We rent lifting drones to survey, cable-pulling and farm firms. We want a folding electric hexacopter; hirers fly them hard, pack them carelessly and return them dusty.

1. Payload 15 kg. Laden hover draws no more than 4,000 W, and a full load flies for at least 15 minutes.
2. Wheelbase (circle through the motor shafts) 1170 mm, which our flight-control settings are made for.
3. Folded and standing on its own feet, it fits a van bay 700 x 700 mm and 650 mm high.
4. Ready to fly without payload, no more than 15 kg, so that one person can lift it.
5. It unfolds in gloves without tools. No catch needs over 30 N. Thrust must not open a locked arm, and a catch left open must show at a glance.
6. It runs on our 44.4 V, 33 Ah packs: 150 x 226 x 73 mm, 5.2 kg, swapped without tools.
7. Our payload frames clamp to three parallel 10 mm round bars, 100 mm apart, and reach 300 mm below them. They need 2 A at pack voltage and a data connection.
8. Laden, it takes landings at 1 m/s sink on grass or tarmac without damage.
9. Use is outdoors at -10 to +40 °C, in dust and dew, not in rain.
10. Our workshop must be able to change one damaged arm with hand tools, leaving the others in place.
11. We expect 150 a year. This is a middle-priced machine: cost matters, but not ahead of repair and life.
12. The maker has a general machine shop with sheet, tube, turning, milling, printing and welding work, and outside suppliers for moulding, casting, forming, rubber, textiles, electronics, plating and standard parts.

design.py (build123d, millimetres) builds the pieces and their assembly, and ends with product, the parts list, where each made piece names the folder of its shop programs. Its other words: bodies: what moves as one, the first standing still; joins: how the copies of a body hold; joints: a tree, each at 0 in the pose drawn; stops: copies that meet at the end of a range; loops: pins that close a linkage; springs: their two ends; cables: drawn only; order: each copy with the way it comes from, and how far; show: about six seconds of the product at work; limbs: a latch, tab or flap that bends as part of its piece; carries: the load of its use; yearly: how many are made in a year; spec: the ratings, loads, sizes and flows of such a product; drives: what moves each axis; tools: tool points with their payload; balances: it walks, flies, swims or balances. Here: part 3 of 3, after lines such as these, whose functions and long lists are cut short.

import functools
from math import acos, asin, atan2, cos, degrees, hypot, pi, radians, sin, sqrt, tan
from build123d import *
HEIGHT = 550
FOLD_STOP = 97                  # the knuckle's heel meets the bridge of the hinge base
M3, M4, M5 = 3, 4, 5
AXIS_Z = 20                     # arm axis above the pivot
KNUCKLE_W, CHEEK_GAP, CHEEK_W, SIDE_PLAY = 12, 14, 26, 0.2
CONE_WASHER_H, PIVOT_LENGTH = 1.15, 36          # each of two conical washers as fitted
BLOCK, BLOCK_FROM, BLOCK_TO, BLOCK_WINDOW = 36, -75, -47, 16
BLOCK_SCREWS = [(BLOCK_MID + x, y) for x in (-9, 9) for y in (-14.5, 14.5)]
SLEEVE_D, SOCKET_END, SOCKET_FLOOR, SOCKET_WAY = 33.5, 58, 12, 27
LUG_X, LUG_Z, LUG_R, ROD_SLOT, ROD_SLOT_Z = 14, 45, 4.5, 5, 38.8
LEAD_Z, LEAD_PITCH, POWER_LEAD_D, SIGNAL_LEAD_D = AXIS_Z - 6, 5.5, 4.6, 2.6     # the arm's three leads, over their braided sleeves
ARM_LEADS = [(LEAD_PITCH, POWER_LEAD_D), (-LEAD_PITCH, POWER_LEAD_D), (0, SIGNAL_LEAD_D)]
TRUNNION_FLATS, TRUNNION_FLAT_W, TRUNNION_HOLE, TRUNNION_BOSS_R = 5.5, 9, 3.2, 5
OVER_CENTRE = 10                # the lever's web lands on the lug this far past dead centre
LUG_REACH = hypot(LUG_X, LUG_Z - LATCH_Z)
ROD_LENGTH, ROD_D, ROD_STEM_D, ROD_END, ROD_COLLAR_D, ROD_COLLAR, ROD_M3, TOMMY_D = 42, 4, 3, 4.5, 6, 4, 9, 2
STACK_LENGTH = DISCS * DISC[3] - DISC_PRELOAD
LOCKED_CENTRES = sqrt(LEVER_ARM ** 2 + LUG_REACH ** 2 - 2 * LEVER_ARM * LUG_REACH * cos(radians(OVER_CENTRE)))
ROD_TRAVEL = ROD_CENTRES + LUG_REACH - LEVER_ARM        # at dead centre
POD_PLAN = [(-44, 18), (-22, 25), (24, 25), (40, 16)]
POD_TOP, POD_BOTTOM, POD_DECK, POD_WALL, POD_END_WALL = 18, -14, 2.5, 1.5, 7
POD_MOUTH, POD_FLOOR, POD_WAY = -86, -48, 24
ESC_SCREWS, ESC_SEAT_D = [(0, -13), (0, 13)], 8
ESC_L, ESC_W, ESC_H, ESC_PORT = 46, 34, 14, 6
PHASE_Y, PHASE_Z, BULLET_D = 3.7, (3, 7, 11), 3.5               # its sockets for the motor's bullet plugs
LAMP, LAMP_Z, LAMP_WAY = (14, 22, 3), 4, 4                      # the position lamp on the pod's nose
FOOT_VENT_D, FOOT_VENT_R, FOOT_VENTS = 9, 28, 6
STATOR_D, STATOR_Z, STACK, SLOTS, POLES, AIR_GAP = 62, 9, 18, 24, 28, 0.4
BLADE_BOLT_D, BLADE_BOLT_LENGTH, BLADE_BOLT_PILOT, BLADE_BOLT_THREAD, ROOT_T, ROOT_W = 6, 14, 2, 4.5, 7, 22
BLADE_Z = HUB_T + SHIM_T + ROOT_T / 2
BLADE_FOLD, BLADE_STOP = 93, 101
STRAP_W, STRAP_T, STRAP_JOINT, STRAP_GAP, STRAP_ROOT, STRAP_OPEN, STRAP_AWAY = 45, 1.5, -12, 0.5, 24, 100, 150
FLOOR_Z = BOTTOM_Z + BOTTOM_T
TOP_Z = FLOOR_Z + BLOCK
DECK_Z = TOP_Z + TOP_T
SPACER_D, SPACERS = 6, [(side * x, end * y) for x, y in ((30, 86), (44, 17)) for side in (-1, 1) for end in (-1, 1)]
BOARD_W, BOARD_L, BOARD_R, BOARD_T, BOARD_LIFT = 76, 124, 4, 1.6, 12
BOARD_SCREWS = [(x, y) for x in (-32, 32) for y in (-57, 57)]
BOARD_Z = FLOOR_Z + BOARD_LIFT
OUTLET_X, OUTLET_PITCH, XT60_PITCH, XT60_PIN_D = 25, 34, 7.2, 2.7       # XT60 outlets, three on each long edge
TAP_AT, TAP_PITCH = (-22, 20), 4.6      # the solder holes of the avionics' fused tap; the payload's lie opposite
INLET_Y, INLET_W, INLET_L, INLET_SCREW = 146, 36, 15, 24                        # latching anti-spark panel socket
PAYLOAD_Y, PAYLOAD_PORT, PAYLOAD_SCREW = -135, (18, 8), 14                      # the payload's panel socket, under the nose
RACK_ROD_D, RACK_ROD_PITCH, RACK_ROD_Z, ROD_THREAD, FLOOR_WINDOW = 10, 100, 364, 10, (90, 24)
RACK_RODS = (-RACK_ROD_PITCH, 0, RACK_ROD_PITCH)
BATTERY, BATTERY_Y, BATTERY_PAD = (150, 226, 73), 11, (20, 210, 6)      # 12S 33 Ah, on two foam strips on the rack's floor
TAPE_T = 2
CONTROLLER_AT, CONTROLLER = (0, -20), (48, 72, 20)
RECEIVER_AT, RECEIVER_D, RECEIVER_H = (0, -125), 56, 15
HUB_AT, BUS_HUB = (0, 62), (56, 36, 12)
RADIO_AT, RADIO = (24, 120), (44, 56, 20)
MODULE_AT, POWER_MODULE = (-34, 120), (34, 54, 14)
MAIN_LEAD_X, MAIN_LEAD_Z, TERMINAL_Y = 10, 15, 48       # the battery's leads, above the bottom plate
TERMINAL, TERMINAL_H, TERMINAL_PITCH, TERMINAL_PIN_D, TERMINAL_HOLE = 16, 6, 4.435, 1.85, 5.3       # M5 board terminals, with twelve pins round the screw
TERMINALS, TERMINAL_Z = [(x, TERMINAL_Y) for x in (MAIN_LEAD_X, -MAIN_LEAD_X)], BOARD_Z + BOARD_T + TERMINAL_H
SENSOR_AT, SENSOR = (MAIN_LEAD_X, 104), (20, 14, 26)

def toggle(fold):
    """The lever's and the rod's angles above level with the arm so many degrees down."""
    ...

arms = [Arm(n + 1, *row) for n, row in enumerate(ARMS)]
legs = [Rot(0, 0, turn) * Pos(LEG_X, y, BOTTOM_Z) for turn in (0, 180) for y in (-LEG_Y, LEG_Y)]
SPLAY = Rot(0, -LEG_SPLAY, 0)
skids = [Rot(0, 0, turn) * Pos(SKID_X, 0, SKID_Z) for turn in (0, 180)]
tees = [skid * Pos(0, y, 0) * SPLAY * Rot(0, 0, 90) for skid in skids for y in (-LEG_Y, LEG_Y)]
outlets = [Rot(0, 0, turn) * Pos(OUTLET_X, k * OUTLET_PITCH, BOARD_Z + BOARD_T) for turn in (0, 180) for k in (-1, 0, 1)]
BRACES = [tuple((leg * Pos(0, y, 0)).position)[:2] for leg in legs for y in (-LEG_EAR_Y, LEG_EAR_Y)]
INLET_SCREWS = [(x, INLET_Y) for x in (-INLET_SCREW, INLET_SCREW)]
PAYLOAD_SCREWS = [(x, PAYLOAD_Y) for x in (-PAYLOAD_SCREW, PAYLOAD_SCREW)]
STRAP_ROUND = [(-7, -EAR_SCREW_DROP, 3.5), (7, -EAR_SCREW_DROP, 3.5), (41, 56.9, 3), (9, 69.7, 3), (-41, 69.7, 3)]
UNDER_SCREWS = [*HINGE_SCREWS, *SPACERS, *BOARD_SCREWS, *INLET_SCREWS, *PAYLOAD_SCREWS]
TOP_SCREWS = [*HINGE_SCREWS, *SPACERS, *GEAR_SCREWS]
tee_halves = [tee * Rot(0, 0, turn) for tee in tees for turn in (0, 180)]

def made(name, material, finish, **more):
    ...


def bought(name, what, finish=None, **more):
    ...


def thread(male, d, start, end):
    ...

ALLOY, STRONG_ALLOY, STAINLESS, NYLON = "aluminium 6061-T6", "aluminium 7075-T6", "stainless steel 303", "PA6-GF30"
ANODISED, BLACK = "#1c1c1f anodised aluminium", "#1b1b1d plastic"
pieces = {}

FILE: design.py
for entry in [
    made("Canopy", "ASA", "#0a4fc0 plastic"),
    *[made(name, STRONG_ALLOY, ANODISED) for name in ("Bottom plate", "Top plate", "Rack side", "Rack floor", "Rack front", "Corner tube", "Middle tube", "Leg", "Skid")],
    *[made(name, STRONG_ALLOY, ANODISED) for name in ("Hinge base", "Hinge socket", "Lever", "Propeller hub", "Hub cap", "Rack rod", "Leg socket")],
    *[made(name, ALLOY, ANODISED) for name in ("Motor pod", "Pod cover", "Motor base", "Motor bell", "Plate spacer", "Canopy post", "Rack post", "Leg brace")],
    made("Bearing spacer", STRONG_ALLOY, "aluminium"),
    *[made(name, STAINLESS, "stainless steel") for name in ("Lever trunnion", "Lug trunnion", "Lever pin", "Pivot sleeve", "Motor shaft")],
    made("Toggle rod", STAINLESS, "stainless steel", threads=[thread(True, M3, (0, 0, ROD_LENGTH - ROD_M3 + 1), (0, 0, ROD_LENGTH))]),
    *[made(name, "carbon fibre epoxy", BLACK) for name in ("Blade CCW", "Blade CW")], made("Tee half", NYLON, BLACK),
    *[made(name, "phosphor bronze", "bronze") for name in ("Pivot bush", "Blade bush")],
    *[made(name, "rubber EPDM", "black rubber") for name in ("Skid foot", "Lead grip")], made("Battery pad", "foam", "black rubber"),
    made("Power board", "FR4", "green"),
    made("Blade strap", "fabric", "#161618 fabric"), made("Strap tab", "fabric", "#161618 fabric"),
    *[bought(name, "ISO7380 M3x8") for name in ("Canopy screw", "Post screw", "Top screw", "Bottom screw", "Hanger screw", "Cover screw", "Controller screw", "Rack screw", "Front screw")],
    bought("Board screw", "ISO7380 M3x6"), bought("Leg bolt", "ISO7380 M3x30"), bought("Leg nut", "ISO10511 M3"), bought("Rod screw", "ISO7380 M4x10"),
    *[bought(name, "ISO4762 M3x12") for name in ("Socket screw", "Pod screw", "Leg screw")], bought("Hub screw", "ISO4762 M3x25"), bought("Motor screw", "ISO4762 M4x8"),
    bought("Tee screw", "TAPPING 2.9x9.5"), bought("Tube pin", "ISO7380 M3x5"), bought("Shaft screw", "ISO7380 M5x8"), bought("Terminal screw", "ISO7380 M5x8"),
    bought("Block dowel", "ISO2338 4x8"), bought("Leg dowel", "ISO2338 4x8"), bought("Shaft washer", "ISO7089 M5"),
    bought("Pivot nut", "ISO10511 M4"), bought("Lever clip", "DIN6799 3.2"), bought("Rod clip", "DIN6799 2.3"),
    bought("Bearing outer ring", "BEARING 698"), bought("Bearing inner ring", "BEARING 698"),
    bought("Rod knob", "knurled aluminium thumb screw M4 x 10", ANODISED, material=STRONG_ALLOY, threads=[thread(True, M4, (0, 0, 0), (0, 0, -10))]),
    bought("Grommet", "rubber cable bush for a 9 mm hole", "black rubber", material="rubber EPDM"),
    bought("Blade washer", "PTFE washer 6.1 x 12 x 0.5", "white plastic", material="PTFE"), bought("Blade shim", "shim ring DIN 988 6 x 12 x 0.5", "stainless steel", material="stainless steel 304"),
    bought("Pivot washer", "two conical spring washers DIN 6796 M4 in series, free height 2.6, 2200 N at 2.3", "blackened steel", material="spring steel"),
    *[bought(name, what, "stainless steel", material="stainless spring steel 301", flexible=True) for name, what in (
        ("Blade spring", "two disc springs DIN 2093 C 12.5 x 6.2 x 0.35 in series, free height 1.6, 115 N at 1.2"),
        ("Toggle spring", "eight disc springs 8 x 3.2 x 0.5 in series, free length 5.6, 360 N at 4.4"),
        ("Wave washer", "wave washer for 19 mm bearings, 16 x 18.7 x 0.2, free height 2, 30 N at 1"))],
    bought("Pivot screw", "low-head shoulder screw 5 x 25, M4, stainless", "stainless steel", material="stainless steel 304", threads=[thread(True, M4, (0, 0, 1 - CHEEK_W), (0, 0, -PIVOT_LENGTH))]),
    bought("Blade screw", "low-head shoulder screw 6 x 14, M5, stainless", "stainless steel", material="stainless steel 304",
           threads=[thread(True, M5, (0, 0, -BLADE_BOLT_LENGTH), (0, 0, -BLADE_BOLT_LENGTH - BLADE_BOLT_THREAD))]),
    bought("Board post", "aluminium hexagon spacer M3 x 12", ANODISED, material=ALLOY, threads=[thread(False, M3, (0, 0, 0), (0, 0, BOARD_LIFT))]),
    bought("Stator", "frameless outrunner motor 6218, 24 slots, 28 poles, 150 rpm/V, 44.4 V 2000 W", "copper", grams=185),
    bought("Magnet ring", "frameless outrunner motor 6218, 24 slots, 28 poles, 150 rpm/V, 44.4 V 2000 W", "blackened steel", grams=100),
    bought("Speed controller", "potted sensorless speed controller 12S 80 A with lamp output", BLACK, grams=52, threads=[thread(False, M3, (x, y, 0), (x, y, 8)) for x, y in ESC_SCREWS]),
    bought("Battery", "semi-solid lithium battery 12S 44.4 V 33 Ah 10C with protection board and thermistor", "#2b2d31 plastic", grams=5200),
    bought("Battery strap", "hook-and-loop cinch strap 20 x 750", "black fabric", material="fabric", grams=13),
    bought("Battery socket", "anti-spark panel socket with brass inserts, 8 mm contacts, 150 A, 300 A peak", BLACK, grams=26, threads=[thread(False, M3, (x, 0, 0), (x, 0, 6)) for x, _ in INLET_SCREWS]),
    bought("Battery plug", "latching anti-spark plug, 8 mm contacts, 150 A, 300 A peak", BLACK, grams=22),
    bought("Payload socket", "keyed panel socket with brass inserts, two 15 A and two data contacts", BLACK, grams=6, threads=[thread(False, M3, (x, 0, 0), (x, 0, 6)) for x, _ in PAYLOAD_SCREWS]),
    bought("Board terminal", "tinned brass board terminal M5, twelve solder pins, 120 A continuous", "tin", material="brass C360", threads=[thread(False, M5, (0, 0, 0), (0, 0, TERMINAL_H))]),
    bought("Lead lug", "crimped ring lug 8 AWG, M5", "tin", material="copper"), bought("Position lamp", "LED position lamp 5 V 0.3 W", "#8d9096 plastic", grams=2),
    bought("Arm outlet", "XT60PW-F board socket 60 A", "#e0a81c plastic", grams=4), bought("Arm plug", "XT60 plug 60 A", "#e0a81c plastic", grams=4),
    bought("Current sensor", "split-core Hall current sensor 300 A", BLACK, grams=14),
    bought("Flight controller", "flight controller 5 V 3 W with gyroscopes, accelerometers and barometer", "#3a3d44 plastic", grams=80),
    bought("Satellite receiver", "GNSS receiver with compass 5 V 0.5 W", BLACK, grams=35), bought("Bus hub", "CAN bus hub 5 V", BLACK, grams=24),
    bought("Radio", "control and data radio with fan 12 V 6 W", BLACK, grams=68), bought("Power module", "power module, 12S in, 5 V 3 A and 12 V 2 A out", BLACK, grams=36),
]:
    pieces.update(entry)


def copies(name, count, first=1):
    return [f"{name}-{first + k}" for k in range(count)]


def own(arm, name, count=1):
    """This arm's copies of a piece of which every arm has so many."""
    return copies(name, count, (arm.n - 1) * count + 1)


def tube_of(arm):
    return ("Middle tube-%d" if arm.inverted else "Corner tube-%d") % sum(a.inverted == arm.inverted for a in arms[:arm.n])


def blades_of(arm):
    return copies("Blade CCW" if arm.turns > 0 else "Blade CW", 2, (arm.n - 1) // 2 * 2 + 1)


def strap_side(low, high):
    """Where the strap's side between two of its circles passes the height at which it folds open."""
    slope = (high[0] - low[0]) / (high[1] - low[1])
    return low[0] + slope * (STRAP_ROOT - low[1]) + (1 if slope > 0 else -1) * (3.5 + STRAP_T) * hypot(1, slope)


def point(frame, x=0, y=0, z=0):
    return [round(v, 4) for v in (frame * Pos(x, y, z)).position]


def way(frame, x=0, y=0, z=0):
    return [round(v, 6) for v in (frame * Pos(x, y, z)).position - frame.position]


def put(names, source=None, travel=60):
    return {"put": [names] if isinstance(names, str) else list(names), **({"from": list(source), "travel": travel} if source else {})}


def group(name, *steps):
    return {"group": name, "steps": list(steps)}


ROD_LOCKED = -180 - degrees(asin(LUG_REACH * sin(radians(OVER_CENTRE)) / LOCKED_CENTRES))       # the rod's angle to the lever: locked, and at the fold's stop
OPEN_BEND = toggle(FOLD_STOP)[1] - toggle(FOLD_STOP)[0]
ABOVE, BELOW, WORLD = (0, 0, 1), (0, 0, -1), Location()
FORE, REAR, LEFT, RIGHT = (0, -1, 0), (0, 1, 0), (-1, 0, 0), (1, 0, 0)
bodies, joins, joints, loops, stops, drives, limbs, springs = {"frame": []}, [], [], [], [], [], [], []
for a in arms:
    n = a.n
    arm, rotor, fold, rod, strut = f"arm {n}", f"rotor {n}", f"fold {n}", f"rod {n}", f"strut {n}"
    bodies[arm] = [tube_of(a), *[copy for name, count in (
        ("Hinge socket", 1), ("Pivot bush", 2), ("Tube pin", 2), ("Socket screw", 2), ("Motor pod", 1), ("Pod screw", 2), ("Pod cover", 1), ("Cover screw", 4), ("Speed controller", 1),
        ("Controller screw", 2), ("Motor base", 1), ("Motor screw", 4), ("Grommet", 1), ("Stator", 1), ("Bearing outer ring", 2), ("Wave washer", 1), ("Lead grip", 1), ("Position lamp", 1))
        for copy in own(a, name, count)]]
    bodies[f"lever {n}"] = own(a, "Lever")
    bodies[f"strap {n}"] = own(a, "Blade strap") + own(a, "Strap tab")
    bodies[f"trunnion {n}"] = own(a, "Lever trunnion") + own(a, "Toggle spring")
    bodies[rod] = [f"{name}-{n}" for name in ("Toggle rod", "Lug trunnion", "Rod clip")]
    bodies[rotor] = [copy for name, count in (
        ("Motor bell", 1), ("Magnet ring", 1), ("Motor shaft", 1), ("Shaft washer", 1), ("Shaft screw", 1), ("Bearing spacer", 1), ("Bearing inner ring", 2), ("Propeller hub", 1),
        ("Hub cap", 1), ("Hub screw", 4), ("Blade screw", 2), ("Blade washer", 2), ("Blade shim", 2), ("Blade spring", 2)) for copy in own(a, name, count)]
    socket, pod, base, shaft, bell = (f"{name}-{n}" for name in ("Hinge socket", "Motor pod", "Motor base", "Motor shaft", "Motor bell"))
    joins += [*[[bush, socket, "press"] for bush in own(a, "Pivot bush", 2)], [tube_of(a), socket, "clamp"], [tube_of(a), pod, "clamp"], [f"Strap tab-{n}", f"Blade strap-{n}", "sew"],
              *[[pin, f"Hinge base-{n}", "press"] for pin in own(a, "Block dowel", 4)], *[[blade, bush, "overmould"] for blade, bush in zip(blades_of(a), own(a, "Blade bush", 2))],
              [own(a, "Bearing outer ring", 2)[0], base, "glue"], [f"Lead grip-{n}", socket, "press"], [f"Position lamp-{n}", pod, "glue"],
              [f"Grommet-{n}", pod, "press"], [f"Stator-{n}", base, "glue"], [f"Magnet ring-{n}", bell, "glue"], [shaft, bell, "press"], [f"Rod clip-{n}", f"Toggle rod-{n}", "snap"],
              [f"Lever clip-{n}", f"Lever pin-{n}", "snap"], [f"Arm outlet-{n}", "Power board-1", "solder"],
              [f"Arm plug-{n}", f"Arm outlet-{n}", "press"]]        # the plugs hold by their sprung contacts and pull out by hand
    raising, level = way(a.hinge, y=-1), {fold: a.fold, strut: 0}
    # Open, the arm's pivot holds the lever through the rod; shut, the rod's springs press it onto the lug. The rod's range is given with them squeezed.
    bend, friction = a.rod_angle - a.lever_angle, [own(a, "Pivot bush", 2)[0], f"Hinge base-{n}"]
    rest = [bell, f"Skid-{(n + 1) // 3}"] if a.inverted else [socket, f"Hinge base-{n}"]
    # A middle arm's hinge would fold as far as the others; its motor meets the skid first.
    fold_ends, bend_ends = [0 if a.inverted else a.fold - FOLD_STOP, a.fold], [ROD_LOCKED - bend, 0 if a.inverted else OPEN_BEND - bend]
    hook_end, loop_end = f"strap {n} hook end", f"strap {n} loop end"
    spread = {f"blade {n}{side}": BLADE_FOLD for side in "ab"}
    joints += [
        {"name": fold, "type": "hinge", "on": "frame", "moves": arm, "at": point(a.hinge), "axis": raising, "range": fold_ends, "holds_by": friction, "after": {strut: 0}},
        {"name": f"lever {n}", "type": "hinge", "on": "frame", "moves": f"lever {n}", "at": point(a.lever), "axis": raising},
        {"name": rod, "type": "hinge", "on": f"lever {n}", "moves": f"trunnion {n}", "at": point(a.rod), "axis": raising, "range": bend_ends, "holds_by": friction, "after": {strut: ROD_TRAVEL}},
        {"name": strut, "type": "slide", "on": f"trunnion {n}", "moves": rod, "at": point(a.rod), "axis": way(a.rod, x=-1), "range": [0, ROD_TRAVEL]},
        {"name": rotor, "type": "hinge", "on": arm, "moves": rotor, "at": point(a.motor), "axis": way(a.motor, z=-a.turns if a.inverted else a.turns), "after": {**level, **spread}},
        {"name": f"strap {n}", "type": "slide", "on": arm, "moves": f"strap {n}", "at": point(a.strap), "axis": way(a.strap, z=-1), "range": [0, STRAP_AWAY], "loose": True, "holds_by": [f"Blade strap-{n}", pod],
         "after": {**level, hook_end: STRAP_OPEN, loop_end: STRAP_OPEN}},
        *[{"name": name, "type": "hinge", "on": rotor, "moves": name, "at": point(bolt, z=BLADE_Z), "axis": way(bolt, z=-side), "range": [0, BLADE_FOLD + BLADE_STOP], "after": level,
           "holds_by": [shim_copy, bush]} for name, bolt, side, shim_copy, bush in zip(spread, a.bolts, (1, -1), own(a, "Blade shim", 2), own(a, "Blade bush", 2))]]
    limbs += [{"name": name, "of": f"Blade strap-{n}", "box": [[-STRAP_W, min(STRAP_JOINT, side * 60), STRAP_ROOT], [STRAP_W, max(STRAP_JOINT, side * 60), 80]],
               "at": point(a.strap, 0, strap_side(*circles), STRAP_ROOT), "axis": way(a.strap, x=-side), "range": [0, STRAP_OPEN], **more}
              for name, side, circles, more in ((hook_end, 1, STRAP_ROUND[1:3], {"after": level, "with": own(a, "Strap tab")}), (loop_end, -1, STRAP_ROUND[::4], {"after": {**level, hook_end: STRAP_OPEN}}))]
    bodies.update({name: [blade, bush] for name, blade, bush in zip(spread, blades_of(a), own(a, "Blade bush", 2))})
    loops.append({"between": [rod, arm], "at": point(a.arm, LUG_X, 0, LUG_Z), "axis": raising})
    springs.append({"copy": f"Toggle spring-{n}", "from": [f"trunnion {n}", point(a.rod, TRUNNION_FLATS / 2)], "to": [rod, point(a.rod, TRUNNION_FLATS / 2 + STACK_LENGTH)]})
    stops += [{"joint": fold, "at": fold_ends[0], "between": rest}, {"joint": fold, "at": fold_ends[1], "between": [socket, f"Hinge base-{n}"]},
              {"joint": rod, "at": bend_ends[0], "between": [f"Lever-{n}", socket]}]
    drives.append({"joint": rotor, "by": [f"Stator-{n}", f"Magnet ring-{n}"], "rated": 1.5, "peak": 3, "speed": 5500 * 6, "brake": False})

AVIONICS = ["Flight controller-1", "Satellite receiver-1", "Bus hub-1", "Radio-1", "Power module-1"]
# Units, sensor, lamps and pads are stuck on with double-sided tape, and the battery's straps are cinched through their buckles
joins += [*[[unit, "Top plate-1", "glue"] for unit in AVIONICS], ["Current sensor-1", "Bottom plate-1", "glue"], *[[pad, "Rack floor-1", "glue"] for pad in copies("Battery pad", 2)],
          *[[strap, held, "tie"] for strap in copies("Battery strap", 2) for held in ("Battery-1", "Rack floor-1")], ["Battery plug-1", "Battery socket-1", "snap"],
          *[[terminal, "Power board-1", "solder"] for terminal in copies("Board terminal", 2)], *[[f"Leg dowel-{k + 1}", f"Leg socket-{k // 2 + 1}", "press"] for k in range(len(BRACES))],
          *[[f"Skid foot-{k + 1}", f"Skid-{k // 2 + 1}", "press"] for k in range(4)],
          *[[f"Tee half-{k + 1}", held, "clamp"] for k in range(8) for held in (f"Leg-{k // 2 + 1}", f"Skid-{k // 4 + 1}")]]

# Supply rails
#   44.4 V, 90 A in laden hover, 270 A for seconds: battery > anti-spark plug (the main switch) > 8 AWG pair, plus through the Hall sensor > ring lugs on the power board's terminals
#   44.4 V, 15 A in hover, 45 A peak, six times: XT60 outlet > sleeved 12 AWG pair through hinge and tube > 80 A speed controller > bullet plugs on the stator's three leads
#   5 V, 0.06 A, six times: speed controller > position lamp
#   44.4 V, 2 A, fused on the power board > payload socket; its data go to the bus hub
#   44.4 V, 1 A, fused on the power board > power module
#   5 V, 2 A: power module > flight controller > bus hub > satellite receiver and compass; the Hall sensor reports to the power module
#   12 V, 0.5 A: power module > radio with its fan; its data go to the bus hub
# Each speed controller has a throttle lead from the flight controller. The motors have no encoder and no brake: the controllers sense and brake through the phases.
# Stop: the radio's motor-stop command or the arming interlock cuts all six throttles; pulling the battery plug cuts everything.
RED, DARK, GREY = "red rubber", "black rubber", "grey rubber"
OUTLET_Z, PORT_Z, PLUG_Z, LEAD_LOOP = BOARD_Z + BOARD_T + 4.1, DECK_Z + TAPE_T + 6, FLOOR_Z - 19, 26


def via(body, frame, place, heading):
    return [body, point(frame, *place), way(frame, *heading)]


def fixed(*stations):
    return [via("frame", WORLD, place, heading) for place, heading in stations]

def down_the_arm(a, y):
    """In its braided sleeve from the hinge block, round the inside of the open hinge and through the grip, to the speed controller; half a twist leads it to a hanging motor.
    When the arm is raised, the 24 mm that the open hinge took draw back into the hinge base's bore."""
    arm, out, low = f"arm {a.n}", (1, 0, 0), LEAD_Z - AXIS_Z
    return [via("frame", a.hinge, (BLOCK_FROM, y, LEAD_Z), out), via("frame", a.hinge, (-3, y, LEAD_Z), out), via(arm, a.arm, (3, y, LEAD_Z), out), via(arm, a.arm, (SOCKET_END, y, LEAD_Z), out),
            via(arm, a.arm * Pos(a.length / 2, 0, AXIS_Z) * Rot(90 * a.inverted, 0, 0), (0, y, low), out), via(arm, a.pod, (POD_MOUTH, y, low), out), via(arm, a.pod, (ESC_PORT - ESC_L / 2, y, low), out)]


cables = []
for a, outlet in zip(arms, outlets):
    side, row = (1 if a.n <= 3 else -1), round(outlet.position.Y / OUTLET_PITCH)
    for (y, d), pole, colour in zip(ARM_LEADS, (XT60_PITCH / 2, -XT60_PITCH / 2), (RED, DARK)):
        bow = fixed(((side * (71 - row * side * pole * 0.7), row * 59, OUTLET_Z), (0, row, 0)), ((side * (63 - row * side * pole), row * 102, OUTLET_Z - 3), (0, row, 0))) if row else []
        cables.append({"d": d, "finish": colour, "through": [via("frame", outlet, (25, pole, 4.1), (1, 0, 0)), *bow, *down_the_arm(a, y)]})
    port = ((side * (CONTROLLER[0] / 2 - 4), CONTROLLER_AT[1] + row * 22, PORT_Z), (side, 0, 0))
    dive = {-1: [((side * 60, -47, TOP_Z), (0, -0.6, -0.8)), ((side * 65, -85, 494), (0, -1, 0))],
            0: [((side * 38, -36, PORT_Z), (side * 0.7, -0.7, 0)), ((side * 60, -34, TOP_Z), (side * 0.4, 0.6, -0.7)), ((side * 68, -14, 495), (side * 0.3, 0.85, -0.4))],
            1: [((side * 58, 36, TOP_Z + 3), (0, 0.8, -0.6)), ((side * 65, 85, 494), (0, 1, 0))]}[row]
    cables.append({"d": SIGNAL_LEAD_D, "finish": GREY, "through": [*fixed(port, *dive), *down_the_arm(a, 0)]})
    for high, over, x, y in zip(PHASE_Z, (18.7, 16, 13.3), (-0.9, -0.9, 1.7), (1.5, -1.5, 0)):    # the phases go round the controller, so that its cover can be let down
        z = POD_BOTTOM + high
        cables.append({"d": 2.6, "finish": DARK, "through": [via(f"arm {a.n}", a.pod, *station) for station in (
            ((ESC_L / 2 - ESC_PORT, PHASE_Y, z), RIGHT), *[((ESC_L / 2 + 8 * sin(t), PHASE_Y + 8 - 8 * cos(t), z), (cos(t), sin(t), 0)) for t in (k * pi / 6 for k in range(7))],
            ((6, PHASE_Y + 16, z + 6), (-1, 0, 0.3)), ((-13, over, 2), (-1, -0.3, 0)), ((x - FOOT_VENT_R, y, POD_TOP - POD_DECK - 2), ABOVE), ((x - FOOT_VENT_R, y, POD_TOP + STATOR_Z - 2.5), ABOVE))]})
    cables += [{"d": 1.2, "finish": colour, "through": [via(f"arm {a.n}", a.pod, *station) for station in (
        ((ESC_L / 2 - 1.5, y, POD_BOTTOM + ESC_H), ABOVE), ((ESC_L / 2 + 3, y, LAMP_Z), RIGHT), ((POD_PLAN[-1][0], y, LAMP_Z), RIGHT))]} for y, colour in ((0.7, RED), (-0.7, DARK))]
for (x, y), colour in zip(TERMINALS, (RED, DARK)):      # the pack's own leads hang in a loop, which lets the plug be drawn
    loop_y, loop_z = INLET_Y + INLET_L / 2, PLUG_Z - LEAD_LOOP
    cables += [{"d": 6.5, "finish": colour, "through": fixed(((x, BATTERY_Y + BATTERY[1] / 2, loop_z - LEAD_LOOP), REAR),
                                                             *[((x, loop_y + LEAD_LOOP * sin(t), loop_z - LEAD_LOOP * cos(t)), (0, cos(t), sin(t))) for t in (k * pi / 4 for k in range(5))])},
               {"d": 6.5, "finish": colour, "through": fixed(((x, INLET_Y - INLET_L / 2, FLOOR_Z + MAIN_LEAD_Z), FORE), ((x, 96, FLOOR_Z + MAIN_LEAD_Z), FORE), ((x, y + 17, TERMINAL_Z + 3.5), FORE))}]
cables += [{"d": 2, "finish": colour, "through": fixed(((-TAP_AT[0], k * TAP_PITCH - TAP_AT[1], BOARD_Z + BOARD_T), ABOVE), ((20, -34, BOARD_Z + 14 + 3 * k), FORE),
                                                       ((5 - 4 * k, PAYLOAD_Y + PAYLOAD_PORT[1] / 2, FLOOR_Z + 10), FORE))} for k, colour in enumerate((RED, DARK))]
cables += [{"d": 2, "finish": colour, "through": fixed(((TAP_AT[0], TAP_AT[1] - k * TAP_PITCH, BOARD_Z + BOARD_T), ABOVE), ((-52 - 3 * k, 32, TOP_Z), (-0.3, 0.5, 0.8)),
                                                       ((-46 - 3 * k, 70, PORT_Z), REAR), ((MODULE_AT[0] - 7 + 2 - 4 * k, MODULE_AT[1] - 23, PORT_Z), REAR))} for k, colour in enumerate((RED, DARK))]
cables += [{"d": 2, "finish": colour, "through": fixed(((MODULE_AT[0] + 13, MODULE_AT[1] + y, PORT_Z), RIGHT), ((RADIO_AT[0] - 18, RADIO_AT[1] + y, PORT_Z), RIGHT))} for y, colour in ((2, RED), (-2, DARK))]
cables += [{"d": 3, "finish": GREY, "through": fixed(*stations)} for stations in (
    [((SENSOR_AT[0] - SENSOR[0] / 2, SENSOR_AT[1], FLOOR_Z + 23), LEFT), ((-44, 78, 497), FORE), ((-66, 44, TOP_Z + 1), (-0.6, 0, 0.8)), ((-78, 80, PORT_Z + 2), REAR), ((MODULE_AT[0] - 13, MODULE_AT[1], PORT_Z), RIGHT)],
    [((MODULE_AT[0] + 7, MODULE_AT[1] - 23, PORT_Z), FORE), ((-34, 66, PORT_Z + 12), FORE), ((-12, CONTROLLER_AT[1] + 32, PORT_Z), FORE)],
    [((0, CONTROLLER_AT[1] + 32, PORT_Z), REAR), ((0, HUB_AT[1] - 14, PORT_Z), REAR)],
    [((16, HUB_AT[1] + 14, PORT_Z), REAR), ((16, RADIO_AT[1] - 24, PORT_Z), REAR)],
    [((BUS_HUB[0] / 2 - 4, HUB_AT[1], PORT_Z), RIGHT), ((54, 56, PORT_Z - 1), (0.7, -0.7, -0.2)), ((52, 36, TOP_Z - 3), (-0.8, -0.4, -0.3)), ((16, 8, TOP_Z - 4), FORE), ((14, -70, TOP_Z - 8), FORE),
     ((-4, PAYLOAD_Y + PAYLOAD_PORT[1] / 2, FLOOR_Z + 10), FORE)],
    [((0, CONTROLLER_AT[1] - 32, PORT_Z), FORE), ((0, RECEIVER_AT[1] + RECEIVER_D / 2, PORT_Z), FORE)])]


def block_steps(a):
    """One hinge base, made up aside, set on its dowels and screwed from below."""
    pins = own(a, "Block dowel", 4)
    return [group(f"base {a.n}", put(f"Hinge base-{a.n}"), put(pins[:2], ABOVE, 20), put(pins[2:], BELOW, 20), {"put": [f"Pivot sleeve-{a.n}"], "path": [way(a.hinge, y=-6), way(a.hinge, x=30)]}),
            put(f"@base {a.n}", ABOVE), put(own(a, "Bottom screw", len(BLOCK_SCREWS)), BELOW)]


def standing(name, places):
    """A piece that is held on the bottom plate while its own screws go in from below."""
    return [put(name, ABOVE), put([f"Bottom screw-{UNDER_SCREWS.index(place) + 1}" for place in places], BELOW)]


def arm_steps(a):
    """One arm, built aside from the motor inward, then hung on its hinge."""
    # The leads are drawn through the pinned tube with their grip and plugged into the controller before its cover is shut
    n, one = a.n, lambda name: f"{name}-{a.n}"
    top, under, root, side, other, rod_end = way(a.pod, z=1), way(a.pod, z=-1), way(a.arm, x=-1), way(a.arm, y=-1), way(a.arm, y=1), way(a.rod, x=-1)
    lower, upper = zip(own(a, "Bearing outer ring", 2), own(a, "Bearing inner ring", 2))
    blades = list(zip(blades_of(a), own(a, "Blade bush", 2)))[::-a.turns]
    return [
        group(f"bell {n}", put(one("Motor bell")), put(one("Motor shaft"), top), put(one("Magnet ring"), under), put(upper, under), put(one("Bearing spacer"), under)),
        group(f"motor {n}", put(one("Motor base")), put(lower, under), put([one("Wave washer"), one("Stator")], top), put(f"@bell {n}", top), put(one("Shaft washer"), under), put(one("Shaft screw"), under)),
        *[group(blade, put(bush), put(blade, top)) for blade, bush in blades],       # moulded round its bush
        group(f"cover {n}", put(one("Pod cover")), put(one("Speed controller"), top), put(own(a, "Controller screw", 2), under)),
        group(f"lever {n}", put(one("Lever")), put(one("Lever trunnion"), side)),
        group(f"socket {n}", put(one("Hinge socket")), put(own(a, "Pivot bush", 2)[0], side), put(own(a, "Pivot bush", 2)[1], other), put(one("Lug trunnion"), side),
              put(one("Toggle rod"), rod_end), put(one("Toggle spring"), rod_end), put(f"@lever {n}", rod_end), put(one("Rod clip"), way(a.rod, z=-1), 25)),
        group(f"arm {n}", put(one("Motor pod")), put(one("Position lamp"), way(a.pod, x=1), 20), put(f"@motor {n}", top), put(own(a, "Motor screw", 4) + [one("Grommet")], under),
              put(tube_of(a), root), put(own(a, "Tube pin", 2)[1], under), put(own(a, "Pod screw", 2), way(a.pod, y=-1)),
              put(f"@socket {n}", root), put(own(a, "Tube pin", 2)[0], way(a.arm, z=-1)), put(own(a, "Socket screw", 2), side),
              put(one("Lead grip"), root, 20), put(f"@cover {n}", under), put(own(a, "Cover screw", 4), under),
              put(one("Propeller hub"), top), put(own(a, "Blade washer", 2), top), *[put(f"@{blade}", top) for blade, _ in blades], put(own(a, "Blade shim", 2), top),
              put(own(a, "Blade spring", 2), top), put(one("Hub cap"), top), put(own(a, "Blade screw", 2), top), put(own(a, "Hub screw", 4), top), {"put": [one("Blade strap")], "in_place": "wound"}, put(one("Strap tab"), top, 20)),
        put(f"@arm {n}", way(a.hinge, x=1), 160), put(one("Pivot screw"), side), put(one("Pivot washer"), other), put(one("Pivot nut"), other),
        put(one("Lever pin"), side), put(one("Lever clip"), way(a.hinge, x=-1), 12)]


def gear_steps(k):
    """One side's skid with its two legs."""
    steps = [put(f"Skid-{k + 1}")]
    for j in (2 * k, 2 * k + 1):
        up_leg, halves = way(tees[j], z=1), (2 * j, 2 * j + 1)
        steps += [put(f"Tee half-{halves[0] + 1}", way(tee_halves[halves[0]], y=1)), put(f"Leg-{j + 1}", way(tee_halves[halves[1]], y=1)), put(f"Tee half-{halves[1] + 1}", way(tee_halves[halves[1]], y=1)),
                  *[put(copies("Tee screw", 2, 2 * h + 1), way(tee_halves[h], y=1)) for h in halves],
                  put(f"Leg socket-{j + 1}", up_leg), put(f"Leg bolt-{j + 1}", way(legs[j] * SPLAY, x=1), 35), put(f"Leg nut-{j + 1}", way(legs[j] * SPLAY, x=-1), 12),
                  put(copies("Leg dowel", 2, 2 * j + 1), ABOVE, 20)]
    return [group(f"gear {k + 1}", *steps, put(f"Skid foot-{2 * k + 1}", way(skids[k], y=-1)), put(f"Skid foot-{2 * k + 2}", way(skids[k], y=1))),
            {"put": [f"@gear {k + 1}"], "path": [[0, 0, -6], way(skids[k], x=60)]},
            *[step for j in range(4 * k, 4 * k + 4) for step in (put(f"Leg brace-{j + 1}", ABOVE), put(copies("Leg screw", 2, 2 * j + 1), BELOW, 20))]]


# The arm plugs are soldered to their leads and come through the hinge blocks with them
order = [
    put("Bottom plate-1"), *[step for a in arms for step in block_steps(a)],
    *[step for name, places in (("Plate spacer", SPACERS), ("Board post", BOARD_SCREWS)) for k, place in enumerate(places) for step in standing(f"{name}-{k + 1}", [place])],
    *standing("Battery socket-1", INLET_SCREWS), *standing("Payload socket-1", PAYLOAD_SCREWS), put("Current sensor-1", ABOVE),
    group("rack", put("Rack side-1"), put(copies("Rack post", 2) + copies("Rack rod", 3), RIGHT), put(copies("Rack screw", 4) + ["Rod knob-1", "Rod screw-1", "Rod screw-3"], LEFT), put("Rack floor-1", RIGHT, 190),
          put("Rack side-2", RIGHT), put(["Rod knob-2", "Rod screw-2", "Rod screw-4"], RIGHT), put(copies("Rack post", 2, 3), ABOVE, 110), put(copies("Rack screw", 4, 5), RIGHT),
          put(copies("Battery pad", 2), ABOVE, 110), {"put": copies("Battery strap", 2), "in_place": "threaded"}, put("Rack front-1", FORE), put(copies("Front screw", 4), FORE)),
    put("@rack", BELOW), put(copies("Hanger screw", 4), ABOVE), *gear_steps(0), *gear_steps(1),
    group("board", put("Power board-1"), put(copies("Arm outlet", 6) + copies("Board terminal", 2), ABOVE)), put("@board", ABOVE), put(copies("Board screw", 4), ABOVE),
    put(copies("Lead lug", 2), ABOVE), put(copies("Terminal screw", 2), ABOVE),
    *[step for a in arms for step in arm_steps(a)], put(copies("Arm plug", 3), RIGHT, 12), put(copies("Arm plug", 3, 4), LEFT, 12),
    group("deck", put("Top plate-1"), put(copies("Canopy post", 4) + AVIONICS, ABOVE), put(copies("Post screw", 4), BELOW)),
    put("@deck", ABOVE), put(copies("Top screw", len(TOP_SCREWS)), ABOVE), put("Canopy-1", ABOVE, 110), put(copies("Canopy screw", 4), ABOVE),
    put("Battery-1", REAR, 320), put("Battery plug-1", BELOW, 20)]

PAYLOAD, EMPTY_GRAMS = 15, 7000
product = {
    "name": "Folding industrial hexacopter", "yearly": 150, "pieces": pieces, "bodies": bodies, "joins": joins, "joints": joints, "loops": loops, "stops": stops,
    "limbs": limbs, "springs": springs, "drives": drives, "balances": True, "cables": cables, "order": order,
    "tools": [{"on": "Rack rod-2", "at": [0, RACK_RODS[1], RACK_ROD_Z], "payload_kg": PAYLOAD}],
    "carries": [{"on": copies("Rack rod", 3), "newtons": round(PAYLOAD * 9.81)}],
    "show": [{"move": {name: value for a in arms for name, value in ((f"fold {a.n}", a.fold), (f"strut {a.n}", 0))}, "seconds": 1.5},
             {"move": {name: value for a in arms for name, value in ((f"fold {a.n}", a.fold), (f"rod {a.n}", ROD_LOCKED - a.rod_angle + a.lever_angle))}, "seconds": 0.7},
             *[{"move": {f"strap {a.n} {end} end": STRAP_OPEN for a in arms}, "seconds": 0.4} for end in ("hook", "loop")],
             {"move": {f"strap {a.n}": STRAP_AWAY for a in arms}, "seconds": 0.5},
             {"move": {f"blade {a.n}{side}": BLADE_FOLD for a in arms for side in "ab"}, "seconds": 1},
             {"move": {f"rotor {a.n}": 1800 for a in arms}, "seconds": 2.5, "steady": True}],
    "spec": {"grams": EMPTY_GRAMS + pieces["Battery"]["grams"], "size": [None, None, HEIGHT], "volts": 44.4, "watts": 4000},
}
